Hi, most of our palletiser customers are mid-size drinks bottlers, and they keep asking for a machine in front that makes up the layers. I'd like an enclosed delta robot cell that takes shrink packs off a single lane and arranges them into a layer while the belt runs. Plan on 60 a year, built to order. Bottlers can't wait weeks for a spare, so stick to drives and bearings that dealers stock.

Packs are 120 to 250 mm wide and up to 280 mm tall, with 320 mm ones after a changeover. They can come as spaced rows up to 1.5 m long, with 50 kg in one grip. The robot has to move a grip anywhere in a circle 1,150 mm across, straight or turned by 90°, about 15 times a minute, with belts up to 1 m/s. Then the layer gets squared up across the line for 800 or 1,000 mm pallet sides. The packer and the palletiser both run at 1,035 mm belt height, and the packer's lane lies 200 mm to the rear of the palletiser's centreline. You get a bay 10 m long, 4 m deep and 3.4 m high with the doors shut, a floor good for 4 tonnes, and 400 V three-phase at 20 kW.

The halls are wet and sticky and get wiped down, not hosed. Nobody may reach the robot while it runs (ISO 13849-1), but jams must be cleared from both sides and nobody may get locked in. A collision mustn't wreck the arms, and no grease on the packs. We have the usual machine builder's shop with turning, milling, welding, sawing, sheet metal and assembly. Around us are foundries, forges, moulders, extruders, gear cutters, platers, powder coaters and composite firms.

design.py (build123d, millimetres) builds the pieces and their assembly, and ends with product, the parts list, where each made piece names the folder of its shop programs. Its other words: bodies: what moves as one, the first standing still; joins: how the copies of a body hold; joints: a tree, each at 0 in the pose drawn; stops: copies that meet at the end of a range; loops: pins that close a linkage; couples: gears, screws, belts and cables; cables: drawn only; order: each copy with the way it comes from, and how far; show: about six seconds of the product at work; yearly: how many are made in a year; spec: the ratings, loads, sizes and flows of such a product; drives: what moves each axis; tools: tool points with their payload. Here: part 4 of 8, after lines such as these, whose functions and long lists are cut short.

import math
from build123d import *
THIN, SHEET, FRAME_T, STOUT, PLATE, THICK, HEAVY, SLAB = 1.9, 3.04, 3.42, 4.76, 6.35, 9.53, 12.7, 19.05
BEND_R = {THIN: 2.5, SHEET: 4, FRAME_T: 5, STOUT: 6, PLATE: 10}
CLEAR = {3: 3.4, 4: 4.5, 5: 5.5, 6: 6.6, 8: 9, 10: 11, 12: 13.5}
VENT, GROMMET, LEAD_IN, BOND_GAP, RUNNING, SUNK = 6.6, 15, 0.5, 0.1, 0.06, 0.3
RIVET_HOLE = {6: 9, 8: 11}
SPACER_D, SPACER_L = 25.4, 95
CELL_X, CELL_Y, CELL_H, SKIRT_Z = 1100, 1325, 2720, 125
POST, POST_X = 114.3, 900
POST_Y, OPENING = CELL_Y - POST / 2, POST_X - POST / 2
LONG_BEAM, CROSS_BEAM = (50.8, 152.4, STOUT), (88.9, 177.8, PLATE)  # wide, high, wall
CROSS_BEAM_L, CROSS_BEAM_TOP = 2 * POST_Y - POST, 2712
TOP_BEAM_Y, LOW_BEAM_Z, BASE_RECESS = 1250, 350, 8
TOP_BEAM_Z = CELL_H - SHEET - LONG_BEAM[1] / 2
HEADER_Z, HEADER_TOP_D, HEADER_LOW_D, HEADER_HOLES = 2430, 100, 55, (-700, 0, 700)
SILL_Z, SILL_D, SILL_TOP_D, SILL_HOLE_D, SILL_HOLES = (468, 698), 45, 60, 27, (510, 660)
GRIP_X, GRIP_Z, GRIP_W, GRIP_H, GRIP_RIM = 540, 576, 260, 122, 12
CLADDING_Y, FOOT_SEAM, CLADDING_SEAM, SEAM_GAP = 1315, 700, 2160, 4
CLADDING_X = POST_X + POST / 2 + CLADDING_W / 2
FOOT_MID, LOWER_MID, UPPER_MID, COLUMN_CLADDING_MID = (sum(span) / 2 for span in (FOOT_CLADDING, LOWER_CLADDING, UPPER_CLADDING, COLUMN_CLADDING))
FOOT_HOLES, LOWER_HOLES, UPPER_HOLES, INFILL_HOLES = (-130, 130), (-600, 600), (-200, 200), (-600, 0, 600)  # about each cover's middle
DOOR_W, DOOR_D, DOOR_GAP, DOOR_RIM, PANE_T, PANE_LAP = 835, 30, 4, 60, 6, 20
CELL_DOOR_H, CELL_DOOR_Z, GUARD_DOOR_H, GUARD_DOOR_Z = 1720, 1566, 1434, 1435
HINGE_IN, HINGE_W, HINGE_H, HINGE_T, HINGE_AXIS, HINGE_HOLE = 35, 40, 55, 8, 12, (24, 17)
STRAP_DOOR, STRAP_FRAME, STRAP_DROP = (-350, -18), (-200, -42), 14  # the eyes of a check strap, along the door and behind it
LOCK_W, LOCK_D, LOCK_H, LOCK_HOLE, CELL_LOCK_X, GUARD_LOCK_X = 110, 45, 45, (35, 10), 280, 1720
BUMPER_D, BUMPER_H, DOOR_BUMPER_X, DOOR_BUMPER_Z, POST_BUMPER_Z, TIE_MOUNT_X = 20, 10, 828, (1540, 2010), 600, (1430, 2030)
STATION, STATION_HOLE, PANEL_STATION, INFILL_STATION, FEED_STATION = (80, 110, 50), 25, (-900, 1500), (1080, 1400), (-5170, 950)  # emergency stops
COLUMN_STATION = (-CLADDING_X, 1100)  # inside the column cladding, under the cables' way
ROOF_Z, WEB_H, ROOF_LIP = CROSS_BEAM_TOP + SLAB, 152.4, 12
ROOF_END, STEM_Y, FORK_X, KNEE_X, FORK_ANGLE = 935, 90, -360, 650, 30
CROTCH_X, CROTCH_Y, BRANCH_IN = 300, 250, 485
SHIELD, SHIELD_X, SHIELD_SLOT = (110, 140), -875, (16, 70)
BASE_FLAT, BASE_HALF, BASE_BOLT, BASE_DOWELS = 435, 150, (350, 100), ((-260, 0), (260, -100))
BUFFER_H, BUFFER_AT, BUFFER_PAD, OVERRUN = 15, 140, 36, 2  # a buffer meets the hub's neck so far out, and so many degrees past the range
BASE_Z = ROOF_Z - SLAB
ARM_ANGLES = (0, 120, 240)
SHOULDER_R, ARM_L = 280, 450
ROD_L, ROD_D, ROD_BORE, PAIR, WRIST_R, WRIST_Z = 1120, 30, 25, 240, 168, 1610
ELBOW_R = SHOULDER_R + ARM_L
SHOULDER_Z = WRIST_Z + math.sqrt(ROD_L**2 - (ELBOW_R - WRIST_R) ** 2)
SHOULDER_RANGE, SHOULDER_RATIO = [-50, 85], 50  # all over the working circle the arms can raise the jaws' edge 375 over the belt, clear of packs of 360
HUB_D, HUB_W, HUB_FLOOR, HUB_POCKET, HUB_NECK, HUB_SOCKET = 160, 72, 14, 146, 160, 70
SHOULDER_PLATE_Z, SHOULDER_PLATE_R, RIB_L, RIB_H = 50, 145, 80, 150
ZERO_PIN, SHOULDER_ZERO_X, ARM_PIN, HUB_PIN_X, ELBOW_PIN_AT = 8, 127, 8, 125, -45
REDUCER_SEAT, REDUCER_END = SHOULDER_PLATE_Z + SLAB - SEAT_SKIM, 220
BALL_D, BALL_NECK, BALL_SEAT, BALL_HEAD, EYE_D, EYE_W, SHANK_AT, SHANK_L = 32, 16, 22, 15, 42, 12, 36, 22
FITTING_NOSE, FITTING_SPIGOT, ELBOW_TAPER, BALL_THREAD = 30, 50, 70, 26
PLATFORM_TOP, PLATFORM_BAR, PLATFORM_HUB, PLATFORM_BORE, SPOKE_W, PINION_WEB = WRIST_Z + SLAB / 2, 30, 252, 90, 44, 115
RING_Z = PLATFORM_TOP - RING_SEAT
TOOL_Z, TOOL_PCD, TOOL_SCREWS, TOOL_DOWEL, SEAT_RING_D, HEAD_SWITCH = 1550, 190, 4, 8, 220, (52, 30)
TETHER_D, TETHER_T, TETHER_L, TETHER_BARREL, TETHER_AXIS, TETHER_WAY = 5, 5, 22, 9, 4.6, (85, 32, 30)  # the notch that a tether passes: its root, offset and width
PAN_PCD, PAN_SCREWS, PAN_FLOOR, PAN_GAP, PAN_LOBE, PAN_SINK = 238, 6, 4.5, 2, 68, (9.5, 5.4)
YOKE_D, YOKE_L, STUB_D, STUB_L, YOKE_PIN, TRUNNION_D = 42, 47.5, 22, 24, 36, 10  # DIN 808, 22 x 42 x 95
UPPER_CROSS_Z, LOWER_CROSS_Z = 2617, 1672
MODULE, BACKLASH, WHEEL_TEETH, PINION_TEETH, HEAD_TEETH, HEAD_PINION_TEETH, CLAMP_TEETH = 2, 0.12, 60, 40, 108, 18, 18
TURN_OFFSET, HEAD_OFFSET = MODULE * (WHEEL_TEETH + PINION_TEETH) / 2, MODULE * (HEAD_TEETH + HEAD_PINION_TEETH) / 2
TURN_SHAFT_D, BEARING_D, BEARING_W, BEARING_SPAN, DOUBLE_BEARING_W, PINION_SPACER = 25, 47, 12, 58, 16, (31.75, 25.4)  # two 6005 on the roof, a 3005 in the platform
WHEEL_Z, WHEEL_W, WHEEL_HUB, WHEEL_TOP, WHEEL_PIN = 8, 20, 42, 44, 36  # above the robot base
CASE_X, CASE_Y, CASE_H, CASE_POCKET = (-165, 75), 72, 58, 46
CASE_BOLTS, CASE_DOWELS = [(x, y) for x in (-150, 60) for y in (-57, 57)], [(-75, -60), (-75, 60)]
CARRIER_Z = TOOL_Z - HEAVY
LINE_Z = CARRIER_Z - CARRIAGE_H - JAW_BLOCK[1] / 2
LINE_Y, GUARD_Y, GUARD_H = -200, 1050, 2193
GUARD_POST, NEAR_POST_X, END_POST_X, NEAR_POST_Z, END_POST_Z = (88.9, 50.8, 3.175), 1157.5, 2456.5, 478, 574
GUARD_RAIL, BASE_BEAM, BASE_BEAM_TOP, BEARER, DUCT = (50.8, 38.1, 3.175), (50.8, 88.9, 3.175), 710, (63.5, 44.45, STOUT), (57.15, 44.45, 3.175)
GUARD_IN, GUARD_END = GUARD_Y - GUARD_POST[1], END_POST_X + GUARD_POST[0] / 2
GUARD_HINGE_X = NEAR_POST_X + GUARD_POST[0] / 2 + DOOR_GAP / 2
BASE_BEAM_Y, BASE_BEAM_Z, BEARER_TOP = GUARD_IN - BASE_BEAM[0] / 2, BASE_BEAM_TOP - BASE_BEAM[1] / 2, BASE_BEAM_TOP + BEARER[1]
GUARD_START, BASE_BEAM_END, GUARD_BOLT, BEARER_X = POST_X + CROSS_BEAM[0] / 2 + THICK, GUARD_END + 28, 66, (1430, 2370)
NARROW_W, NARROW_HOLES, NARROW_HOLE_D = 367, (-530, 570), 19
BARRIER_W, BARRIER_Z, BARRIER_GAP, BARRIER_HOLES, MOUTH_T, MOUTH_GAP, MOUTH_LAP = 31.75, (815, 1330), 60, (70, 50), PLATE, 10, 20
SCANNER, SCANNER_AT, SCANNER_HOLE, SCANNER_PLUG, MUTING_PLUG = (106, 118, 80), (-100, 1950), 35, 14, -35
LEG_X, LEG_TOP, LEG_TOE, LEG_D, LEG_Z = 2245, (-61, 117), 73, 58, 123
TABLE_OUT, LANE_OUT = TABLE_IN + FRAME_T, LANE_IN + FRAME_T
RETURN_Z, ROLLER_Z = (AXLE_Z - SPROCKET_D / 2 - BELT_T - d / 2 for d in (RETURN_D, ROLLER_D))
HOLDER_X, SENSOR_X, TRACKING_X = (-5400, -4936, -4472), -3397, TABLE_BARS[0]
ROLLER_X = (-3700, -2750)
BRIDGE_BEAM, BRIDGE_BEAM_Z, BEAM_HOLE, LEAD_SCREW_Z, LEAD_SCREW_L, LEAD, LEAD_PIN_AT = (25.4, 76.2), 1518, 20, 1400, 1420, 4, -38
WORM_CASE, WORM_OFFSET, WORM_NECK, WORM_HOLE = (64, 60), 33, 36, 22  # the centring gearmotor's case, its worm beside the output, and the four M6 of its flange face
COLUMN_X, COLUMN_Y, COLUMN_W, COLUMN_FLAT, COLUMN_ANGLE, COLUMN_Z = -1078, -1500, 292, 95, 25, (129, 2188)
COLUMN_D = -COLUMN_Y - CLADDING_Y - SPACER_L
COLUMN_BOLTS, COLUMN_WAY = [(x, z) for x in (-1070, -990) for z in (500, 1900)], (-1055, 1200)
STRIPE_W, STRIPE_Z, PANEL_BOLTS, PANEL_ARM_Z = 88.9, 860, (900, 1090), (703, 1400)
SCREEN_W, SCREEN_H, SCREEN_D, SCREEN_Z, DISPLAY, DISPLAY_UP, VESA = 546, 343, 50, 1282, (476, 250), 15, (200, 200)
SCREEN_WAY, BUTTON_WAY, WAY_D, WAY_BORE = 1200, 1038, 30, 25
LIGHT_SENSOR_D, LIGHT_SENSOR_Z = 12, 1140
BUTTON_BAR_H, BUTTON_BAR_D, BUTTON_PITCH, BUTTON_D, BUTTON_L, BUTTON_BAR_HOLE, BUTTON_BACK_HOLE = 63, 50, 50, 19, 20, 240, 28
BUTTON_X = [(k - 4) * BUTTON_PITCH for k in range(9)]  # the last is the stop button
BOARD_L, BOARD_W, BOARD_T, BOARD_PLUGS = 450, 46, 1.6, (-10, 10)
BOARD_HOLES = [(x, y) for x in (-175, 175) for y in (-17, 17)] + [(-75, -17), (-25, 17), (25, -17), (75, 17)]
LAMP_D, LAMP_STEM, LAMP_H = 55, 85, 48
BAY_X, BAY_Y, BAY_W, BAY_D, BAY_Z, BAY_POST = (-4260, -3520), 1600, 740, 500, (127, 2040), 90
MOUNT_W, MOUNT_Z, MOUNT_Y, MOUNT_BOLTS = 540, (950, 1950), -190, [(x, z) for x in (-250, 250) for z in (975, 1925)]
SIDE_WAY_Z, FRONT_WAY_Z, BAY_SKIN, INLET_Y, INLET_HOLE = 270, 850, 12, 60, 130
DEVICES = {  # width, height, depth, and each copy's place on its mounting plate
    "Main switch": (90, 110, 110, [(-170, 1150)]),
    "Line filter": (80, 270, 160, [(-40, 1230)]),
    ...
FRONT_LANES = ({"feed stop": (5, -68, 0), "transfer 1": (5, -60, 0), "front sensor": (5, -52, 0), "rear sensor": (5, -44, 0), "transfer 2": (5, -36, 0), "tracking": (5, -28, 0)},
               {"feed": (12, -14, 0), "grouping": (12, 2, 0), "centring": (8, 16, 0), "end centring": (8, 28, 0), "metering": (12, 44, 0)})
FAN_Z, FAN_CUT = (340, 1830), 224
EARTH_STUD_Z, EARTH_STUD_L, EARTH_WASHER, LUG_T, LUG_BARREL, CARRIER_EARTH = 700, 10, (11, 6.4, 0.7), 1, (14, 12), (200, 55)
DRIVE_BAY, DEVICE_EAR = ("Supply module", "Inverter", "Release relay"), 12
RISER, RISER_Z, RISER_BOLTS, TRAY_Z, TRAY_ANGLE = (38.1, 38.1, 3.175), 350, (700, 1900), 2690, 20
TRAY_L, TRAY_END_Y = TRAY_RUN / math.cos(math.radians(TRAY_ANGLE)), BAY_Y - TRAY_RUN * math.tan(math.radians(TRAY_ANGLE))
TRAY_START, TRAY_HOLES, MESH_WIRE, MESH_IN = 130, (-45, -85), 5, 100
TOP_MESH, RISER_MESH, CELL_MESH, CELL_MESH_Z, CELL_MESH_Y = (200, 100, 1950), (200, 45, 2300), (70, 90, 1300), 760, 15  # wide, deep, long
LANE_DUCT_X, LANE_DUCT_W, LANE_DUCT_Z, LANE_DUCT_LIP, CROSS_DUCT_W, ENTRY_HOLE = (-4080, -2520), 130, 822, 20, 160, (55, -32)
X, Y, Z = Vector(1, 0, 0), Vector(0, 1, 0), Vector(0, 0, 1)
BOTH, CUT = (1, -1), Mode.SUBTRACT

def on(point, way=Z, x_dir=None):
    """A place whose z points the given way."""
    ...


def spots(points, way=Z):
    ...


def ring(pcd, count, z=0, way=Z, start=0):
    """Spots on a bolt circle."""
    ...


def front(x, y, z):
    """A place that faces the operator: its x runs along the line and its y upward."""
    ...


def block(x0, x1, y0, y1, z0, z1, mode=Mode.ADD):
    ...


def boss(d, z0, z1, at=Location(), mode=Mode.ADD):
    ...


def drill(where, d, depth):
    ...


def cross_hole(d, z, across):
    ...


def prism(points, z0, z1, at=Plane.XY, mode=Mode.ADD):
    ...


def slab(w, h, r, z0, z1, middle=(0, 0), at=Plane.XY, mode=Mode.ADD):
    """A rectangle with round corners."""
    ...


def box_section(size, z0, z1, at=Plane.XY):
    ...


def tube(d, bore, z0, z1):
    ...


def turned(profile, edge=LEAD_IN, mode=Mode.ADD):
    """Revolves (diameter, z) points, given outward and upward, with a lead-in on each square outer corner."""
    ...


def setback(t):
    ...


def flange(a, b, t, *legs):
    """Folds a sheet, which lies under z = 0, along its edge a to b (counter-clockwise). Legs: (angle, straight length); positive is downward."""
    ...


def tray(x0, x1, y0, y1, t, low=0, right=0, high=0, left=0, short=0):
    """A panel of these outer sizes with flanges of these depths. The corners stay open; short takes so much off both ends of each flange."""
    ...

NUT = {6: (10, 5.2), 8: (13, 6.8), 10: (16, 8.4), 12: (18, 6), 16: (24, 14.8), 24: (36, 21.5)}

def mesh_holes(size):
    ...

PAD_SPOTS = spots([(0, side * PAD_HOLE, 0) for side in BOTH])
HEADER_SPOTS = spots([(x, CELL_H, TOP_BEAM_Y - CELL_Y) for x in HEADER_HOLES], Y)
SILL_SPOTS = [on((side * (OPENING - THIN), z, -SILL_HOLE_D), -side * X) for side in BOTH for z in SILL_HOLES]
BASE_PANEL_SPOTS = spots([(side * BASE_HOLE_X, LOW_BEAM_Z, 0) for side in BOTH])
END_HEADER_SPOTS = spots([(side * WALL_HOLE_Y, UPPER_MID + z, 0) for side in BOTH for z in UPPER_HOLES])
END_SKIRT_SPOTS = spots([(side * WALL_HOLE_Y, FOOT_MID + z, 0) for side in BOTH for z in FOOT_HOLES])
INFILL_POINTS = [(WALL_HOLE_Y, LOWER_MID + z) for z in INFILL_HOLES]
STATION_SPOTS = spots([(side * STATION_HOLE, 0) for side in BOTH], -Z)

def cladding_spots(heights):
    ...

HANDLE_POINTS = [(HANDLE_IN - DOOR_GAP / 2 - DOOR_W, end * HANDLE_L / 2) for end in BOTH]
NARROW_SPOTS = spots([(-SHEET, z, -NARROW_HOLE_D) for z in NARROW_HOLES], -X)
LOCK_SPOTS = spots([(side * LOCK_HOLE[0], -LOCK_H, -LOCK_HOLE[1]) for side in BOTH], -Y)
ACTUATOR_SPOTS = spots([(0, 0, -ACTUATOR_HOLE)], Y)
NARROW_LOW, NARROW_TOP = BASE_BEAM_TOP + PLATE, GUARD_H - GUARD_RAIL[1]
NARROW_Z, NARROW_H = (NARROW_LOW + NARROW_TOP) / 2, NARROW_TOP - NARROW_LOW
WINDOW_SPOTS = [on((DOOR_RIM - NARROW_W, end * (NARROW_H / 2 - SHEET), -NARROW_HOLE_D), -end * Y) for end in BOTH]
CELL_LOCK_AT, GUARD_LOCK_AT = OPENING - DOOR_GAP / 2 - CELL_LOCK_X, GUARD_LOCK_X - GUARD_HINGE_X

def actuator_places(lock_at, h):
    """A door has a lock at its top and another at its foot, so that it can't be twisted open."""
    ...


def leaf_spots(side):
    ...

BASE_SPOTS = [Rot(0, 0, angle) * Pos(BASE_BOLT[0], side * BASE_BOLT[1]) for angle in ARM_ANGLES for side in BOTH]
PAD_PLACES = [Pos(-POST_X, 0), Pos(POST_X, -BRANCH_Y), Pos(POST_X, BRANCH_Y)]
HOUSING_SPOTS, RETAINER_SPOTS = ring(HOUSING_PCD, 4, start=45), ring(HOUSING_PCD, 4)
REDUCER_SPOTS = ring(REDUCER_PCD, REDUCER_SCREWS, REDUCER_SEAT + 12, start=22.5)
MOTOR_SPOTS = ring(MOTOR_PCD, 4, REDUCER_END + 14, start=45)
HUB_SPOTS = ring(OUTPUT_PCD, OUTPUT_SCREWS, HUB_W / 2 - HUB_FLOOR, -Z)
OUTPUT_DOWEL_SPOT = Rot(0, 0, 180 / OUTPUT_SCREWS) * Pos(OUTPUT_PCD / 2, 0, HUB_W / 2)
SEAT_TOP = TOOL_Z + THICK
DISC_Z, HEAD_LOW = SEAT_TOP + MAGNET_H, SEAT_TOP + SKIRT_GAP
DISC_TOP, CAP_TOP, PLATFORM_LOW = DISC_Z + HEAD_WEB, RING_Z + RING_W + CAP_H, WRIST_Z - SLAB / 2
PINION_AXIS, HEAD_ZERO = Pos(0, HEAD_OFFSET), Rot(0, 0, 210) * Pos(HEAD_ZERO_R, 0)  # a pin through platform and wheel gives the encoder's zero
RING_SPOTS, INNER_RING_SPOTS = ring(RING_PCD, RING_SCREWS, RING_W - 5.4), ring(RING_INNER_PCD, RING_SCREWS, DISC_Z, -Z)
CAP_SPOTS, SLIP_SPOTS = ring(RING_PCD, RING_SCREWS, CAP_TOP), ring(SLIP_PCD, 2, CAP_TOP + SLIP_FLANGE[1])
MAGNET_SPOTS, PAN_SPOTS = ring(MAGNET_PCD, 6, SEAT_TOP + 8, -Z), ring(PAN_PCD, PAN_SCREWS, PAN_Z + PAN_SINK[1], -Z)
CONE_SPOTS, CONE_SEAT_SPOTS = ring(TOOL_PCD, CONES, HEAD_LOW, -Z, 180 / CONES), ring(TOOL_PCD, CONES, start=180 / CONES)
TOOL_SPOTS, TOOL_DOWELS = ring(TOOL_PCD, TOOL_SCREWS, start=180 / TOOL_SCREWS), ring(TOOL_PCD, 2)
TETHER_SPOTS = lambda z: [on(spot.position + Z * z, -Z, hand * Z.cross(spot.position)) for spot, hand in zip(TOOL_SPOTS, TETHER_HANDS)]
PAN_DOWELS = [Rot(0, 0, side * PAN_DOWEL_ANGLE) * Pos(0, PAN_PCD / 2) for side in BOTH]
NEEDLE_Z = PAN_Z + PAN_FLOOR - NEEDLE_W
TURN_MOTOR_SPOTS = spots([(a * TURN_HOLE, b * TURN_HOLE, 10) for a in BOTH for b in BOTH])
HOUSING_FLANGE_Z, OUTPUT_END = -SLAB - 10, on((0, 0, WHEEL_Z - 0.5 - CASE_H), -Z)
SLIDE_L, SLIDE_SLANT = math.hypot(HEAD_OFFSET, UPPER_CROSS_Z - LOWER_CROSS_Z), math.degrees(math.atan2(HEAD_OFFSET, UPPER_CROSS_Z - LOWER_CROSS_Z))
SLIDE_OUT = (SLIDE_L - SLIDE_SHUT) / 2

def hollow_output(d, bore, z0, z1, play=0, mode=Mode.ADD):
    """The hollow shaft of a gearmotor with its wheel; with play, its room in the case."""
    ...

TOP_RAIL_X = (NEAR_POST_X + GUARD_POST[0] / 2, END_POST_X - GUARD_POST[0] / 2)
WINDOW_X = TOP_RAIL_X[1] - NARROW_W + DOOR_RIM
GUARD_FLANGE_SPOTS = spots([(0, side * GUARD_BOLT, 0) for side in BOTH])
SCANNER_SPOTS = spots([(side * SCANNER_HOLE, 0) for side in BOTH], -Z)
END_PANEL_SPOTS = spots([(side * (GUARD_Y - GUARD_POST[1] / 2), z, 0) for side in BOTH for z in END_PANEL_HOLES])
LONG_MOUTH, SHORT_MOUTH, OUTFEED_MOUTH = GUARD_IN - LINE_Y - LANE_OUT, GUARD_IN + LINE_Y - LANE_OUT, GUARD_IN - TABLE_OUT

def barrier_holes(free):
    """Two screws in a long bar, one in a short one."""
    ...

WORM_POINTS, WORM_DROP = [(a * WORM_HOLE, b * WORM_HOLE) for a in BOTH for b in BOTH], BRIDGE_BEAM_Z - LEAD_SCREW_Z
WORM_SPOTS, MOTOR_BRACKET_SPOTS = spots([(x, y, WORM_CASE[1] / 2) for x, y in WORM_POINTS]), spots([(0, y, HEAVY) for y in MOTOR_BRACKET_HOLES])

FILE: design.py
def make_centring_motor(raised):
    """The worm stands upright beside the output. Its motor sits on the case, or is raised on a neck that passes the beam."""
    half, face = WORM_CASE[0] / 2, WORM_CASE[1] / 2
    with BuildPart() as motor:  # z along the lead screw, y upward
        block(-WORM_OFFSET - face, half, -half, half, -face, face)
        if raised:
            boss(WORM_NECK, half, 212, on((-WORM_OFFSET, 0, 0), Y))
            slab(90, 100, 10, -40, 40, (-42, 262))
            for y in (235, 288):
                boss(46, 3, 88, on((0, y, 0), X))
        else:
            slab(2 * face, 2 * face, 8, half, WORM_DROP - 4, (0, -WORM_OFFSET), Plane.ZX)
        hollow_output(26, 0, -face, face, RUNNING, CUT)
        drill(WORM_SPOTS, 6, 14)
    return motor.part


def make_centring_output():
    face = WORM_CASE[1] / 2
    with BuildPart() as shaft:
        hollow_output(26, 16.03, 1 - face, face - 1)
        tube(26, 16.03, -face - 1, 1 - face)
        tube(28, 16.03, -face - 15, -face - 0.5)
        cross_hole(5, LEAD_PIN_AT, 28)
    return shaft.part


# ---------------------------------------------------------------- operator column: seen from the front, x from its middle

FACET = (COLUMN_W / 2 - COLUMN_FLAT / 2 - setback(SHEET)) / math.cos(math.radians(COLUMN_ANGLE))
FACET_D = setback(SHEET) + FACET * math.sin(math.radians(COLUMN_ANGLE))
PANEL_WAYS = spots([(0, SCREEN_WAY), (0, BUTTON_WAY)])
VESA_POINTS = [(a * VESA[0] / 2, SCREEN_Z + b * VESA[1] / 2) for a in BOTH for b in BOTH]
BUTTON_BACK_POINTS = [(side * BUTTON_BACK_HOLE, BUTTON_WAY) for side in BOTH]
BUTTON_BAR_SPOTS = spots([(side * BUTTON_BAR_HOLE, -BUTTON_BAR_H / 2, 20 - BUTTON_BAR_D) for side in BOTH], -Y)


def make_column_shell():
    half, (low, high) = COLUMN_FLAT / 2, COLUMN_Z
    legs = (COLUMN_ANGLE, FACET), (90 - COLUMN_ANGLE, COLUMN_D - FACET_D)
    with BuildPart() as shell:
        block(-half, half, low, high, -SHEET, 0)
        flange((half, low), (half, high), SHEET, *legs)
        flange((-half, high), (-half, low), SHEET, *legs)
        drill(PANEL_WAYS, WAY_D, SHEET)
        drill(spots([(0, z) for z in PANEL_BOLTS]), 18, SHEET)
    return shell.part


def make_cable_sleeve():
    spigot, body, end = WAY_D - 0.4, WAY_D + 6, SPACER_L + 23
    with BuildPart() as sleeve:
        turned([(WAY_BORE, -10), (spigot, -10), (spigot, 0), (body, 0), (body, SPACER_L), (spigot, SPACER_L), (spigot, end), (WAY_BORE, end)])
    return sleeve.part


def make_column_back():
    half = COLUMN_W / 2 - SHEET
    with BuildPart() as back:
        block(-half, half, *COLUMN_Z, -STOUT, 0)
        drill(spots([(x - COLUMN_X, z) for x, z in COLUMN_BOLTS]), RIVET_HOLE[8], STOUT)
        drill(spots([(COLUMN_WAY[0] - COLUMN_X, COLUMN_WAY[1])]), WAY_D, STOUT)
    return back.part


def make_column_cap():
    half = [(COLUMN_FLAT / 2, 0), (COLUMN_W / 2, FACET_D - 4), (COLUMN_W / 2, COLUMN_D)]
    with BuildPart() as cap:
        prism(half + [(-x, y) for x, y in half[::-1]], -HEAVY, 0)
        drill([Pos(0, COLUMN_D / 2)], 16, HEAVY)
    return cap.part


def make_column_stripe():
    with BuildPart() as stripe:
        block(-STRIPE_W / 2, STRIPE_W / 2, STRIPE_Z, COLUMN_Z[1], -PLATE, 0)
        drill(PANEL_WAYS, WAY_D, PLATE)
        drill(spots([(0, z) for z in PANEL_BOLTS]), RIVET_HOLE[8], PLATE)
    return stripe.part


def make_panel_arm():
    low, high = PANEL_ARM_Z
    half = [(22, low), (28, low + 120), (43, low + 160), (43, SCREEN_Z - 150), (VESA[0] / 2 + 18, SCREEN_Z - 118), (VESA[0] / 2 + 18, high)]
    with BuildPart() as arm:
        prism(half + [(-x, z) for x, z in half[::-1]], -SLAB, 0)
        fillet(arm.edges().filter_by(Axis.Z), 8)
        drill(PANEL_WAYS, WAY_D, SLAB)
        drill(spots([(0, z) for z in PANEL_BOLTS]), CLEAR[8], SLAB)
        drill(spots(VESA_POINTS), CLEAR[6], SLAB)
        drill(spots(BUTTON_BACK_POINTS), 6, SLAB)
    return arm.part


def make_screen_housing():
    with BuildPart() as housing:  # seen from behind
        tray(-SCREEN_W / 2, SCREEN_W / 2, SCREEN_Z - SCREEN_H / 2, SCREEN_Z + SCREEN_H / 2, THIN, *[SCREEN_D] * 4)
        drill(PANEL_WAYS[:1], WAY_D, THIN)
        drill(spots(VESA_POINTS), CLEAR[6], THIN)
    return housing.part


def make_panel_pc():
    with BuildPart() as pc:
        slab(SCREEN_W - 24, SCREEN_H - 24, 6, 16, SCREEN_D, (0, SCREEN_Z))
        slab(*DISPLAY, 2, SCREEN_D, SCREEN_D + 2, (0, SCREEN_Z + DISPLAY_UP))
        boss(LIGHT_SENSOR_D, SCREEN_D, SCREEN_D + 2, Pos(0, LIGHT_SENSOR_Z))
        for point in VESA_POINTS:
            boss(16, THIN, 16, Pos(point))
        drill(spots([(*point, THIN) for point in VESA_POINTS], -Z), 6, 14)
    return pc.part


def make_screen_bezel():
    with BuildPart() as bezel:
        slab(SCREEN_W, SCREEN_H, 5, -SHEET, 0, (0, SCREEN_Z))
        slab(DISPLAY[0] + 1, DISPLAY[1] + 1, 2, -SHEET, 0, (0, SCREEN_Z + DISPLAY_UP), mode=CUT)
        drill([Pos(0, LIGHT_SENSOR_Z)], LIGHT_SENSOR_D + 1, SHEET)
    return bezel.part


def make_button_bar():
    with BuildPart() as bar:
        tray(-SCREEN_W / 2, SCREEN_W / 2, -BUTTON_BAR_H / 2, BUTTON_BAR_H / 2, THIN, low=BUTTON_BAR_D, high=BUTTON_BAR_D)
        drill(spots([(x, 0) for x in BUTTON_X]), BUTTON_D + 0.2, THIN)
        drill(spots(BOARD_HOLES), 4.2, THIN)
        drill(BUTTON_BAR_SPOTS, CLEAR[6], THIN)
    return bar.part


def make_button_back():
    half = BUTTON_BAR_H / 2 - THIN
    with BuildPart() as back:  # seen from behind
        tray(-SCREEN_W / 2, SCREEN_W / 2, -half, half, SHEET, 32, BUTTON_BAR_D - THIN, 32, BUTTON_BAR_D - THIN)
        drill([Location()], WAY_D, SHEET)
        drill(spots([(x, 0) for x, _ in BUTTON_BACK_POINTS]), CLEAR[6], SHEET)
        drill(spots([(side * BUTTON_BAR_HOLE, -half, -20) for side in BOTH], -Y), RIVET_HOLE[6], SHEET)
    return back.part


def make_button(stop):
    head = [(24, 0), (24, 10), (38, 12), (38, 20), (26, 25), (0, 25)] if stop else [(25, 0), (25, 3), (18, 3), (18, 6), (0, 6)]
    with BuildPart() as button:
        turned([(0, -BUTTON_L), (BUTTON_D, -BUTTON_L), (BUTTON_D, 0), *head], 0)
    return button.part


def make_standoff():
    with BuildPart() as standoff:
        tube(4.2, 3, 0, BUTTON_L)
    return standoff.part


def make_button_board():
    with BuildPart() as board:
        block(-BOARD_L / 2, BOARD_L / 2, -BOARD_W / 2, BOARD_W / 2, 0, BOARD_T)
        drill(spots([(-x, y, BOARD_T) for x, y in BOARD_HOLES]), 3.2, BOARD_T)
    return board.part


def make_lamp_base():
    with BuildPart() as base:
        turned([(0, -12), (16, -12), (16, 0), (36, 0), (36, 6), (20, 10), (20, LAMP_STEM), (LAMP_D, LAMP_STEM), (LAMP_D, LAMP_STEM + LAMP_H / 2), (0, LAMP_STEM + LAMP_H / 2)], 0)
    return base.part


def make_lamp():
    with BuildPart() as lamp:
        turned([(0, 0), (LAMP_D, 0), (LAMP_D, LAMP_H), (0, LAMP_H)], 1.5)
    return lamp.part


def make_token_holder():
    with BuildPart() as holder:
        slab(40, 100, 8, 0, 28)
        slab(24, 50, 4, 20, 28, (0, 15), mode=CUT)
    return holder.part


# ---------------------------------------------------------------- cabinet and cable trays

INLET_SEAT = on((BAY_SKIN - BAY_W / 2, 0, SIDE_WAY_Z), -X, Y)
INLET_SPOTS = spots([(side * INLET_HOLE, 0) for side in BOTH])


BAY_EARTH, DOOR_STUD = on((0, BAY_SKIN + 14 - BAY_D / 2, EARTH_STUD_Z), Y, Z), on((BAY_POST + 30 - BAY_W / 2, BAY_D / 2 - 2, EARTH_STUD_Z), -Y, Z)


def make_enclosure():
    w, d, (low, high), skin = BAY_W / 2, BAY_D / 2, BAY_Z, BAY_SKIN
    with BuildPart() as bay:
        block(skin - w, w - skin, skin - d, d - skin, low, high)
        for z in (low, high - 60):
            block(4 - w, w - 4, 4 - d, d - 4, z, z + 60)
        block(skin + 2 - w, w - skin - 2, skin + 2 - d, d - skin - 2, low + 2, high - 2, CUT)
        for a in BOTH:
            for b in BOTH:
                corner = (a * (w - BAY_POST / 2), b * (d - BAY_POST / 2))
                slab(BAY_POST, BAY_POST, 14, low - 30, high + 14, corner)
                slab(BAY_POST - 6, BAY_POST - 6, 11, low, high, corner, mode=CUT)
                boss(20, 14, low - 30, Pos(corner))
                boss(80, 0, 14, Pos(corner))
        block(BAY_POST - w, w - BAY_POST, d - 20, d, low + 60, high - 60, CUT)
        slab(220, 80, 20, -w, w, (0, SIDE_WAY_Z), Plane.YZ, CUT)
        slab(160, 60, 20, d - 20, d, (0, FRONT_WAY_Z), Plane.XZ, CUT)
        for x, z in MOUNT_BOLTS:
            boss(24, skin + 1 - d, MOUNT_Y - STOUT, on((x, 0, z), Y))
        drill(spots([(x, MOUNT_Y - STOUT, z) for x, z in MOUNT_BOLTS], Y), 8, 20)
        for z in RISER_BOLTS:
            boss(30, w - skin - 8, w, on((0, 0, z), X))
        drill(spots([(w, 0, z) for z in RISER_BOLTS], X), 8, 18)
        boss(16, -13, 0, BAY_EARTH)
        for spot in INLET_SPOTS:
            boss(16, -16, 0, INLET_SEAT * spot)
        drill([INLET_SEAT * spot for spot in INLET_SPOTS] + [BAY_EARTH], 6, 12)
    return bay.part


def make_mains_inlet():
    with BuildPart() as inlet:
        slab(2 * INLET_HOLE + 24, 110, 10, 0, 3)
        boss(90, 3, 90, Pos(INLET_Y, 0))
        boss(70, 25, 90, Pos(INLET_Y, 0), CUT)
        for pin in ring(36, 5):
            boss(8, 25, 70, Pos(INLET_Y, 0) * pin)
        drill([Pos(0, 0, 3) * spot for spot in INLET_SPOTS], CLEAR[6], 3)
    return inlet.part


SWITCH_X, SWITCH_Z = DEVICES["Main switch"][3][0]


def make_enclosure_door(drives):
    w, d, (low, high) = BAY_W / 2 - BAY_POST, BAY_D / 2, BAY_Z
    with BuildPart() as door:  # its hinges and gasket aren't drawn
        block(-w, w, d - 14, d, low + 60, high - 60)
        block(2 - w, w - 2, d - 14, d - 2, low + 62, high - 62, CUT)
        block(w - 60, w - 30, d, d + 22, 1000, 1160)
        boss(6, -1, EARTH_STUD_L, DOOR_STUD)
        if drives:
            for z in FAN_Z:
                block(-FAN_CUT / 2, FAN_CUT / 2, d - 2, d, z - FAN_CUT / 2, z + FAN_CUT / 2, CUT)
        else:
            drill([on((-SWITCH_X, d, SWITCH_Z), Y)], 22.5, 2)
    return door.part


def make_air_filter(depth):
    half = FAN_CUT / 2 - 0.1
    with BuildPart() as grille:
        slab(255, 255, 10, 0, 12)
        block(-half, half, -half, half, -depth, 0)
        block(2 - half, half - 2, 2 - half, half - 2, -depth, 8, CUT)
        for k in range(9):
            block(-100, 100, 24 * k - 104, 24 * k - 88, 8, 12, CUT)
        for side in BOTH:
            prism([(side * (half - 1), -2), (side * (half + 0.7), -2), (side * (half - 0.3), -9), (side * (half - 1), -9)], -15, 15, Plane.XZ)
        if depth > 50:
            block(-half, half, -6, 6, -depth, 6 - depth)
            boss(90, -depth, 50 - depth)
    return grille.part


def make_switch_handle():
    with BuildPart() as handle:
        slab(64, 64, 6, 0, 10)
        block(-30, 30, -8, 8, 10, 36)
        boss(22, -12, 0)
        boss(8, MOUNT_Y + DEVICES["Main switch"][2] - BAY_D / 2, -12)
    return handle.part


ENTRY_SPOTS = spots([(side * ENTRY_HOLE[0], ENTRY_HOLE[1], 10) for side in BOTH])


def make_cable_entry(w, h, lanes, holes=()):
    with BuildPart() as frame:  # each hole is a split grommet that seals and grips its cable
        slab(w, h, 15, 0, 10)
        for d, across, up in lanes.values():
            drill(spots([(across, up, 10)]), d + 1, 10)
        if holes:
            drill(holes, 6, 10)
    return frame.part


CROSS_DUCT_L, CROSS_DUCT_Z = BAY_Y - BAY_D / 2 + BAY_SKIN - 10 - LANE_OUT - LANE_DUCT_W + 10, LANE_DUCT_Z + LANE_DUCT_LIP
LANE_DUCT_SPOTS = spots([(x, -THIN, LANE_DUCT_Z - ROLLER_Z) for x in ROLLER_X], -Y)


def duct_lane(name):
    """Where a cable lies across the duct behind the infeed."""
    return LANE_OUT + LANE_DUCT_W / 2 + 0.8 * (FRONT_LANES[0] | FRONT_LANES[1])[name][1]


def make_lane_duct():
    with BuildPart() as duct:  # upside down
        tray(*LANE_DUCT_X, -LANE_DUCT_W, 0, THIN, low=LANE_DUCT_LIP, high=ROLLER_Z - LANE_DUCT_Z + 18)
        drill(LANE_DUCT_SPOTS, CLEAR[8], THIN)
        drill([Pos(SENSOR_X, LANE_OUT - duct_lane("front sensor"))], GROMMET, THIN)
    return duct.part


def make_cross_duct():
    half, end = CROSS_DUCT_W / 2, BEND_R[THIN] - CROSS_DUCT_L + THIN
    with BuildPart() as duct:  # upside down, from the lane to the cabinet
        tray(-half, half, end, 0, THIN, left=30, right=30, short=6)
        flange((8 - half, end), (half - 8, end), THIN, (-90, 32))
        drill(spots([(side * ENTRY_HOLE[0], -CROSS_DUCT_L, CROSS_DUCT_Z - FRONT_WAY_Z - ENTRY_HOLE[1]) for side in BOTH], -Y), CLEAR[6], THIN)
    return duct.part


def make_baying_duct():
    with BuildPart() as duct:
        slab(244, 104, 30, -BAY_SKIN, BAY_SKIN)
        slab(220, 80, 20, -BAY_SKIN, BAY_SKIN, mode=CUT)
    return duct.part


def device_spots(name):
    return spots([(0, side * (DEVICES[name][1] / 2 + DEVICE_EAR), 3) for side in BOTH])


def make_mounting_plate(drives):
    with BuildPart() as plate:  # seen from the door
        block(-MOUNT_W / 2, MOUNT_W / 2, *MOUNT_Z, -STOUT, 0)
        drill(spots(MOUNT_BOLTS), CLEAR[8], STOUT)
        drill([Pos(*point, -3) * spot for name, size in DEVICES.items() if (name in DRIVE_BAY) == drives for point in size[3] for spot in device_spots(name)], 5, STOUT)
    return plate.part


def make_control_plate():
    return make_mounting_plate(False)


def make_drive_plate():
    return make_mounting_plate(True)


def make_device(name):
    w, h, d, _ = DEVICES[name]
    with BuildPart() as device:
        block(-w / 2, w / 2, -h / 2, h / 2, 0, d)
        block(-12, 12, -h / 2 - 2 * DEVICE_EAR, h / 2 + 2 * DEVICE_EAR, 0, 3)
        for end in BOTH:
            block(6 - w / 2, w / 2 - 6, end * (h / 2 - 6), end * (h / 2 - 26), d, d + 12)
        drill(device_spots(name), CLEAR[5], 3)
    return device.part


def make_riser():
    w, d, wall = RISER
    with BuildPart() as riser:
        box_section(RISER, RISER_Z, TRAY_Z - d / 2)
        for side, d in ((-1, CLEAR[8]), (1, 16)):
            drill(spots([(side * w / 2, 0, z) for z in RISER_BOLTS], side * X), d, wall)
        drill(spots([(w / 2, 0, RISER_Z + z) for z in mesh_holes(RISER_MESH)], X), RIVET_HOLE[6], wall)
    return riser.part


def make_tray_carrier():
    w, h, wall = RISER
    with BuildPart() as carrier:
        box_section(RISER, -70, TRAY_L + w, Plane.YZ)
        split(bisect_by=Plane((TRAY_L, 0, 0), z_dir=X.rotate(Axis.Z, TRAY_ANGLE)), keep=Keep.BOTTOM)
        drill(spots([(TRAY_START + x, 0, h / 2) for x in mesh_holes(TOP_MESH)]), RIVET_HOLE[6], wall)
    return carrier.part


TRAY_FLANGE_SPOTS = spots([(0, z) for z in TRAY_HOLES])


def make_tray_flange():
    with BuildPart() as plate:
        slab(60, 126, 8, -PLATE, 0, (0, -37))
        drill(TRAY_FLANGE_SPOTS, CLEAR[6], PLATE)
    return plate.part


def make_mesh(size):
    (w, depth, length), wire = size, MESH_WIRE
    with BuildPart() as mesh:
        with BuildSketch(Plane.YZ):
            with Locations(*[(side * (w - wire) / 2, z) for side in BOTH for z in (wire / 2, depth / 2, depth - wire / 2)], *[(side * w / 6, wire / 2) for side in BOTH]):
                Rectangle(wire, wire)
        extrude(amount=length)
        count = round(length / 100)
        with BuildSketch(*[Plane.YZ.offset(k * (length - wire) / count) for k in range(count + 1)]):
            Rectangle(w, depth, align=(Align.CENTER, Align.MIN))
            with Locations((0, wire)):
                Rectangle(w - 2 * wire, depth, align=(Align.CENTER, Align.MIN), mode=CUT)
        extrude(amount=wire)
        for x in mesh_holes(size):
            block(x - 15, x + 15, -w / 6, w / 6, 0, wire)
        drill(spots([(x, 0, wire) for x in mesh_holes(size)]), CLEAR[6], wire)
    return mesh.part


# ---------------------------------------------------------------- where the copies stand

def facing(side, x, y, z):
    """A place on an upright wall that looks toward the operator (-1) or the service side (1)."""
    return Pos(x, y, z) * Rot(0, 0, 90 + 90 * side) * Rot(90, 0, 0)


def endwise(x, y=0, z=0):
    """A place on an upright wall that looks along +x."""
    return Pos(x, y, z) * Rot(0, 0, 90) * Rot(90, 0, 0)


def within(outer, inner):
    """Each inner place in each outer one; outer may be the name of a piece."""
    return [a * b for a in (at[outer] if isinstance(outer, str) else outer) for b in inner]


def up(places, z):
    return within(places, [Pos(0, 0, z)])


def pin_place(z, length):
    return on((-length / 2, 0, z), X)


at, HERE, WALLS, FLIP, OVER = {}, [Location()], (-1, 1), Rot(0, 0, 180), Rot(180, 0, 0)
SIDES = [Location(), FLIP]

# Portal and panels
CORNERS = within(SIDES, [Pos(hand * POST_X, -POST_Y) for hand in BOTH])
at["Right post"], at["Left post"] = CORNERS[::2], CORNERS[1::2]
at["Foot plate"], at["Post cap"] = up(CORNERS, SKIRT_Z + SLAB), up(CORNERS, CELL_H + SHEET)
at["Anchor plate"] = [Pos(corner.position) * Rot(0, 0, 180 * (corner.position.X < 0)) for corner in CORNERS]
at["Cell foot"] = at["Cell spindle"] = CORNERS
at["Cell nut"] = up(CORNERS, SKIRT_Z - NUT[24][1])
at["Long beam"] = within(SIDES, [Pos(0, -TOP_BEAM_Y, TOP_BEAM_Z), Pos(0, BASE_RECESS + THIN + LONG_BEAM[0] / 2 - CELL_Y, LOW_BEAM_Z)])
at["Roof bearer"] = [Pos(end * POST_X, 0, CROSS_BEAM_TOP - CROSS_BEAM[1] / 2) for end in BOTH]
at["Table beam"] = [Pos(end * POST_X, 0, BEARER_TOP - CROSS_BEAM[1] / 2) for end in BOTH]
at["Gusset"] = within(SIDES, [facing(-hand, hand * OPENING, -TOP_BEAM_Y, TOP_BEAM_Z - LONG_BEAM[1] / 2) for hand in BOTH])
at["Roof pad"] = up(PAD_PLACES, ROOF_Z)
at["Header"] = at["Sill"] = within(SIDES, [front(0, -CELL_Y, 0)])
at["Base panel"] = within(SIDES, [front(0, BASE_RECESS - CELL_Y, 0)])
at["Sill grip"] = within("Sill", [Pos(side * GRIP_X, GRIP_Z) for side in BOTH])
CLADDINGS = lambda z: within(SIDES, [front(CLADDING_X, -CLADDING_Y, z), front(-CLADDING_X, -CLADDING_Y, z) * FLIP])
at["Upper cladding"], at["Column cladding"] = CLADDINGS(UPPER_MID), CLADDINGS(COLUMN_CLADDING_MID)[1:2]
at["Lower cladding"], at["Foot cladding"] = ([CLADDINGS(z)[k] for k in (0, 2, 3)] for z in (LOWER_MID, FOOT_MID))
at["Cladding tag"] = [front(CLADDING_X, -CLADDING_Y, 1425)]
at["End header"] = at["End skirt"] = within(SIDES, [endwise(CELL_X)])
at["End infill"] = [endwise(end * (CELL_X - SHEET / 2)) for end in BOTH]
at["Cell mesh"] = [on((OPENING, side * (POST_Y - CELL_MESH_Y), CELL_MESH_Z), -X, Z) for side in WALLS]
at["Header screw"], at["Sill screw"] = within("Header", HEADER_SPOTS), within("Sill", SILL_SPOTS)
at["Base panel screw"] = within("Base panel", BASE_PANEL_SPOTS)
at["Cladding screw"] = [place for z, holes in ((FOOT_MID, FOOT_HOLES), (LOWER_MID, LOWER_HOLES), (UPPER_MID, UPPER_HOLES)) for place in within(CLADDINGS(z), cladding_spots(holes))]
at["End wall screw"] = within("End header", END_HEADER_SPOTS) + within("End skirt", END_SKIRT_SPOTS) + [on((end * CELL_X, y, z), end * X) for end in BOTH for y, z in INFILL_POINTS]

# Guards
GUARDS = within([Pos(0, LINE_Y)], SIDES)
GUARD_WALLS = lambda x, y, z: within(GUARDS, [Pos(x, side * y, z) for side in WALLS])
WALL_Y, RAIL_Z, LEG_Y = GUARD_Y - GUARD_POST[1] / 2, GUARD_H - GUARD_RAIL[1] / 2, GUARD_IN + SHEET
at["Base beam"] = GUARD_WALLS(0, BASE_BEAM_Y, BASE_BEAM_Z)
at["Guard flange"] = within("Base beam", [endwise(GUARD_START)])
at["Bearer"] = within(GUARDS, [Pos(x, 0, BEARER_TOP - BEARER[1] / 2) for x in BEARER_X])
at["Near post"], at["End post"] = GUARD_WALLS(NEAR_POST_X, WALL_Y, 0), GUARD_WALLS(END_POST_X, WALL_Y, 0)
at["Post plug"] = within("Near post", [Pos(0, 0, GUARD_H + THIN), Pos(0, 0, NEAR_POST_Z)]) + within("End post", [Pos(0, 0, GUARD_H + THIN), Pos(0, 0, END_POST_Z)])
at["Duct"] = GUARD_WALLS(NEAR_POST_X - 12, WALL_Y, 0)
at["Top rail"], at["Lock pad"] = GUARD_WALLS(0, WALL_Y, RAIL_Z), GUARD_WALLS(GUARD_LOCK_X, WALL_Y, GUARD_H + THICK)
at["Cross rail"] = within(GUARDS, [Pos(x, 0, RAIL_Z) for x in (NEAR_POST_X, END_POST_X)])
at["Right leg"], at["Left leg"] = (within(GUARDS, [facing(side, LEG_X, side * LEG_Y, 0)]) for side in WALLS)
at["Leg plate"] = GUARD_WALLS(LEG_X, LEG_Y - LEG_D / 2, LEG_Z)
at["End panel"] = within(GUARDS, [endwise(GUARD_END + THIN)])
at["Narrow frame"] = within(GUARDS, [front(TOP_RAIL_X[1], -GUARD_Y, NARROW_Z), facing(1, TOP_RAIL_X[1], GUARD_Y, NARROW_Z) * FLIP])
at["Door pad"] = within(GUARDS, [Pos(x, side * GUARD_Y, NARROW_LOW) * Rot(0, 0, 90 + 90 * side) for side in WALLS for x in (GUARD_LOCK_X, WINDOW_X)])
at["Door pad"] += within(SIDES, [Pos(hand * CELL_LOCK_X, -CELL_Y, SILL_Z[1] + PLATE) for hand in BOTH])
at["Narrow pane"] = within("Narrow frame", [Pos(-NARROW_W / 2, 0, -SHEET)])
at["Guard floor"] = within(GUARDS, [Pos(0, y, BASE_BEAM_TOP) for y in (BASE_BEAM[0] - GUARD_IN - 1, 0)])
MOUTHS = {"Long": (-1, -1, LONG_MOUTH), "Short": (-1, 1, SHORT_MOUTH), "Outfeed": (1, -1, OUTFEED_MOUTH), "Motor": (1, 1, OUTFEED_MOUTH)}
BARRIERS = {word: [on((end * GUARD_END, LINE_Y + side * GUARD_IN, z), end * X, -side * Y) for z in BARRIER_Z] for word, (end, side, _) in MOUTHS.items()}
at["Long barrier"], at["Short barrier"], at["Outfeed barrier"] = BARRIERS["Long"], BARRIERS["Short"], BARRIERS["Outfeed"] + BARRIERS["Motor"]
for word, (end, side, _) in MOUTHS.items():
    at[f"{word} pane"] = [on((end * (GUARD_END + MOUTH_T / 2), LINE_Y + side * GUARD_IN, 0), -side * X, -side * Y)]
at["Mouth screw"] = [bar * Pos(x, 0, MOUTH_T) for word, (*_, free) in MOUTHS.items() for bar in BARRIERS[word] for x in barrier_holes(free)]
at["Scanner"] = within("End panel", [Pos(SCANNER_AT)])
at["Scanner screw"] = up(within("Scanner", SCANNER_SPOTS), THIN)
at["Stop station"] = within("End panel", [Pos(PANEL_STATION)]) + [endwise(CELL_X, *INFILL_STATION), facing(1, FEED_STATION[0], LANE_OUT, FEED_STATION[1])]  # all outside the guards
at["Escape station"] = [endwise(SHEET - CELL_X, *INFILL_STATION), facing(1, COLUMN_STATION[0], SHEET - CLADDING_Y, COLUMN_STATION[1])]  # inside the cell, behind and before the belt
at["Station screw"] = [station * spot * Pos(0, 0, wall) for station, wall in zip(at["Stop station"] + at["Escape station"], (THIN, THIN, SHEET, FRAME_T, SHEET, SHEET)) for spot in STATION_SPOTS]
at["Guard bolt"], at["End panel screw"] = within("Guard flange", GUARD_FLANGE_SPOTS), within("End panel", END_PANEL_SPOTS)
at["Narrow frame screw"], at["Window screw"] = within("Narrow frame", NARROW_SPOTS), within("Narrow frame", WINDOW_SPOTS)
at["Tie mount"] = [on((end * x, LINE_Y - BASE_BEAM_Y, BASE_BEAM_TOP - BASE_BEAM[1]), -Z) for end in BOTH for x in TIE_MOUNT_X]
at["Post bumper"] = [on((end * TOP_RAIL_X[1], LINE_Y - WALL_Y, POST_BUMPER_Z), -end * X) for end in BOTH]

# Doors: four on the cell, then four on the guards
at["Cell door"] = within(SIDES, [front(OPENING - DOOR_GAP / 2, -CELL_Y, CELL_DOOR_Z), front(DOOR_GAP / 2 - OPENING, -CELL_Y, CELL_DOOR_Z) * FLIP])
at["Guard door"] = within(GUARDS, [front(GUARD_HINGE_X, -GUARD_Y, GUARD_DOOR_Z) * FLIP, facing(1, GUARD_HINGE_X, GUARD_Y, GUARD_DOOR_Z)])
DOORS, SHORT_DOORS = at["Cell door"] + at["Guard door"], (1, 7)
at["Cell pane"], at["Guard pane"] = (within(door, [Pos(-(DOOR_GAP + DOOR_W) / 2, 0, -SHEET)]) for door in ("Cell door", "Guard door"))
LEAVES = [leaf for door, h in (("Cell door", CELL_DOOR_H), ("Guard door", GUARD_DOOR_H)) for leaf in within(door, [Pos(0, end * (h / 2 - HINGE_IN)) for end in BOTH])]
at["Door leaf"], at["Post leaf"], at["Short post leaf"] = LEAVES[:8], LEAVES[:2] + LEAVES[4:8], LEAVES[2:4]
at["Guard leaf"], at["Guard post leaf"], at["Short guard post leaf"] = LEAVES[8:], LEAVES[8:14], LEAVES[14:]
at["Door leaf screw"], at["Post leaf screw"] = within(LEAVES, leaf_spots(-1)), within(LEAVES, leaf_spots(1))
at["Handle end"], at["Handle bar"] = within(DOORS, [Pos(point) for point in HANDLE_POINTS]), within(DOORS, [Pos(HANDLE_POINTS[0][0], 0)])
at["Handle screw"] = within("Handle end", [on((0, 0, -SHEET), -Z)])
LOCKS = lambda cell_z, guard_z: (within(SIDES, [front(hand * CELL_LOCK_X, DOOR_D - CELL_Y, cell_z) for hand in BOTH])
                                 + within(GUARDS, [facing(side, GUARD_LOCK_X, side * (GUARD_Y - DOOR_D), guard_z) for side in WALLS]))
at["Door lock"] = LOCKS(HEADER_Z, NARROW_TOP) + within(LOCKS(SILL_Z[1] + PLATE, NARROW_LOW), [FLIP])
at["Lock actuator"] = within("Cell door", actuator_places(CELL_LOCK_AT, CELL_DOOR_H)) + within("Guard door", actuator_places(GUARD_LOCK_AT, GUARD_DOOR_H))
at["Actuator screw"] = up(within("Lock actuator", ACTUATOR_SPOTS), -SUNK)
at["Lock screw"] = within("Door lock", LOCK_SPOTS)
at["Door bumper"] = [front(hand * DOOR_BUMPER_X, -CELL_Y, z) for hand in BOTH for z in DOOR_BUMPER_Z]
DOOR_TOPS, LINTELS = (CELL_DOOR_Z + CELL_DOOR_H / 2 - SHEET, GUARD_DOOR_Z + GUARD_DOOR_H / 2 - SHEET), (HEADER_Z, GUARD_H - GUARD_RAIL[1])

for name, (along, behind), heights in (("Door eye", STRAP_DOOR, DOOR_TOPS), ("Frame eye", STRAP_FRAME, LINTELS)):
    at[name] = [front(*tuple((door * Pos(along, 0, behind)).position)[:2], heights[k // 4]) for k, door in enumerate(DOORS)]

# Roof and robot base
BASE, WEB_Z = Pos(0, 0, ROOF_Z), ROOF_Z + HEAVY + WEB_H / 2
ARMS = [Rot(0, 0, angle) for angle in ARM_ANGLES]
SHOULDERS = within(ARMS, [Pos(SHOULDER_R, 0, SHOULDER_Z) * Rot(-90, 0, 0)])
at["Roof bottom"], at["Roof top"] = up([BASE], HEAVY), up([BASE], 2 * HEAVY + WEB_H)
at["Outer web"], at["Crotch web"] = [Pos(0, 0, WEB_Z) * turn * front(0, -STEM_Y, 0) for turn in (Location(), OVER)], [endwise(CROTCH_X, 0, WEB_Z)]
at["Roof shield"] = [front(SHIELD_X, -STEM_Y - SHEET, WEB_Z)]
at["Robot base"] = at["Turn housing"] = at["Turn shaft"] = at["Turn wheel"] = at["Turn case"] = [BASE]
at["Roof bolt"], at["Base bolt"] = up(within("Roof pad", PAD_SPOTS), HEAVY), within("Roof bottom", BASE_SPOTS)
at["Base dowel"], at["Shoulder plate"] = [BASE * Pos(x, y, -14) for x, y in BASE_DOWELS], up(SHOULDERS, SHOULDER_PLATE_Z + SLAB)
at["Shoulder rib"] = within(ARMS, [endwise(SHOULDER_R + SHOULDER_PLATE_R, SHOULDER_PLATE_Z + SLAB, BASE_Z)])
at["Buffer"] = at["Buffer pad"] = within(SHOULDERS, [Rot(0, 0, SHOULDER_RANGE[0] - OVERRUN) * on((BUFFER_AT, -HUB_W / 2 - BUFFER_H, 0), Y, X)])

# Shoulder drives, arms and rods
for name in ("Reducer housing", "Reducer output", "Reducer sun", "Motor housing", "Motor rotor", "Arm hub"):
    at[name] = SHOULDERS
at["Reducer bearing"], at["Reducer seal"] = within(SHOULDERS, [Pos(0, 0, 56), Pos(0, 0, 98)]), up(SHOULDERS, 46)
at["Motor bearing"] = within(SHOULDERS, [Pos(0, 0, REDUCER_END + z) for z in (4, 195)])
at["Motor stator"], at["Motor brake"], at["Motor encoder"] = (up(SHOULDERS, REDUCER_END + z) for z in (23, 214, 257))
at["Reducer screw"], at["Motor screw"], at["Hub screw"] = (within(SHOULDERS, where) for where in (REDUCER_SPOTS, MOTOR_SPOTS, HUB_SPOTS))
at["Arm tube"], at["Elbow head"] = within(SHOULDERS, [on((0, 0, 0), X, Z)]), within(SHOULDERS, [on((ARM_L, 0, 0), X, Y)])
at["Elbow pin"] = within(SHOULDERS, [Pos(ARM_L, 0, 0)])
at["Hub dowel"], at["Hub pin"] = within(SHOULDERS, [OUTPUT_DOWEL_SPOT * Pos(0, 0, 12) * OVER]), within(SHOULDERS, [Pos(HUB_PIN_X, 0, -35)])
at["Head pin"], at["Nose pin"] = within("Elbow head", [on((0, -35, ELBOW_PIN_AT), Y)]), up("Elbow head", -25)
ELBOWS = within(ARMS, [on((ELBOW_R, side * PAIR, SHOULDER_Z), side * Y) for side in WALLS])
WRISTS = within(ARMS, [on((WRIST_R, side * PAIR, WRIST_Z), side * Y) for side in WALLS])
ROD_WAY = Vector(ELBOW_R - WRIST_R, 0, SHOULDER_Z - WRIST_Z)
RODS = within(ARMS, [on((WRIST_R, side * PAIR, WRIST_Z), ROD_WAY, Y.cross(ROD_WAY)) for side in WALLS])
at["Elbow ball"], at["Wrist ball"], at["Elbow screw"], at["Wrist screw"] = ELBOWS, WRISTS, up(ELBOWS, BALL_HEAD), up(WRISTS, BALL_HEAD)
at["Rod end"] = at["Rod fitting"] = within(RODS, [Location(), Pos(0, 0, ROD_L) * OVER])
at["Rod tube"] = up(RODS, SHANK_AT + FITTING_NOSE)

# Turning gear, telescopic shaft and platform
TURN_DRIVE = BASE * Pos(-TURN_OFFSET, 0, CASE_H)
HALF_TOOTH = Rot(0, 0, 180 / PINION_TEETH)
at["Turn outer ring"] = at["Turn inner ring"] = [BASE * Pos(0, 0, -BEARING_SPAN), BASE * Pos(0, 0, -BEARING_W)]
at["Bearing spacer"] = up([BASE], BEARING_W - BEARING_SPAN)
at["Housing screw"] = within(up([BASE], HOUSING_FLANGE_Z), [spot * OVER for spot in HOUSING_SPOTS])
at["Wheel pin"], at["Case dowel"] = [BASE * pin_place(WHEEL_PIN, 40)], [BASE * Pos(x, y, -12) for x, y in CASE_DOWELS]
at["Case screw"] = [BASE * Pos(x, y, CASE_H) for x, y in CASE_BOLTS]
at["Turn motor"], at["Turn output"], at["Turn motor screw"] = [TURN_DRIVE], [TURN_DRIVE * HALF_TOOTH], within([TURN_DRIVE], TURN_MOTOR_SPOTS)
at["Turn pinion"] = [BASE * Pos(-TURN_OFFSET, 0, WHEEL_Z - 1) * HALF_TOOTH]
at["Pinion washer"] = within("Turn pinion", [OVER])
at["Pinion screw"] = up("Pinion washer", 1.5)
UPPER_CROSS, LOWER_CROSS = Pos(0, 0, UPPER_CROSS_Z), PINION_AXIS * Pos(0, 0, LOWER_CROSS_Z)
at["Cross"], at["Yoke"] = within([UPPER_CROSS, LOWER_CROSS], [Rot(SLIDE_SLANT, 0, 0)]), [UPPER_CROSS, LOWER_CROSS * OVER]
at["Inner yoke"], at["Yoke pin"] = [at["Cross"][0] * Rot(0, 0, 90) * OVER, at["Cross"][1] * Rot(0, 0, 90)], within("Yoke", [pin_place(YOKE_PIN, 40)])
at["Slide tube"], at["Slide bar"] = ([place] for place in at["Inner yoke"])
at["Slide sleeve"] = up("Slide tube", SLIDE_OUT)
at["Platform"], at["Seat ring"], at["Head pinion"] = [Pos(0, 0, WRIST_Z)], [Pos(0, 0, SEAT_TOP)], [PINION_AXIS]
for name in ("Head shaft", "Head magnet", "Gear pan", "Slip ring cap", "Slip ring", "Slip ring rotor"):
    at[name] = HERE
at["Pinion outer ring"] = at["Pinion inner ring"] = up([PINION_AXIS], PLATFORM_TOP - DOUBLE_BEARING_W)
at["Pinion spacer"] = up([PINION_AXIS], PLATFORM_TOP)
at["Bearing retainer"] = up([BASE], THIN) + up([PINION_AXIS], PLATFORM_TOP + THIN)
at["Retainer screw"], at["Pan screw"], at["Magnet screw"], at["Cone pin"] = within("Bearing retainer", RETAINER_SPOTS), PAN_SPOTS, MAGNET_SPOTS, CONE_SPOTS
at["Slip ring screw"], at["Slip ring sleeve"] = SLIP_SPOTS, [Pos(0, 0, DISC_Z)]
at["Needle bearing"], at["Needle race"], at["Pan dowel"] = up([PINION_AXIS], NEEDLE_Z), up([PINION_AXIS], NEEDLE_Z + PAN_GAP - 1), within(up(PAN_DOWELS, PLATFORM_LOW + 12), [OVER])
at["Cone seat"], at["Tether eye"] = up(CONE_SEAT_SPOTS, SEAT_TOP), TETHER_SPOTS(HEAD_LOW) + TETHER_SPOTS(CARRIER_Z)
at["Tether screw"], at["Head switch"] = up(TETHER_SPOTS(HEAD_LOW), TETHER_T), [Pos(*HEAD_SWITCH, SEAT_TOP - 1.5)]
at["Switch nut"] = [Pos(*HEAD_SWITCH, TOOL_Z), Pos(*HEAD_SWITCH, CARRIER_Z) * OVER]
at["Outer ring"] = at["Inner ring"] = [Pos(0, 0, RING_Z)]
at["Outer ring screw"], at["Inner ring screw"] = CAP_SPOTS, INNER_RING_SPOTS

# Gripper
LINE, LEVELS = on((0, 0, LINE_Z), X, Z), [Pos(0, 0, LINE_Z), Pos(0, 0, LINE_Z) * OVER]
at["Carrier"], at["Tool screw"], at["Tool dowel"] = [Pos(0, 0, TOOL_Z)], up(TETHER_SPOTS(CARRIER_Z), TETHER_T), up(TOOL_DOWELS, TOOL_Z - 12)
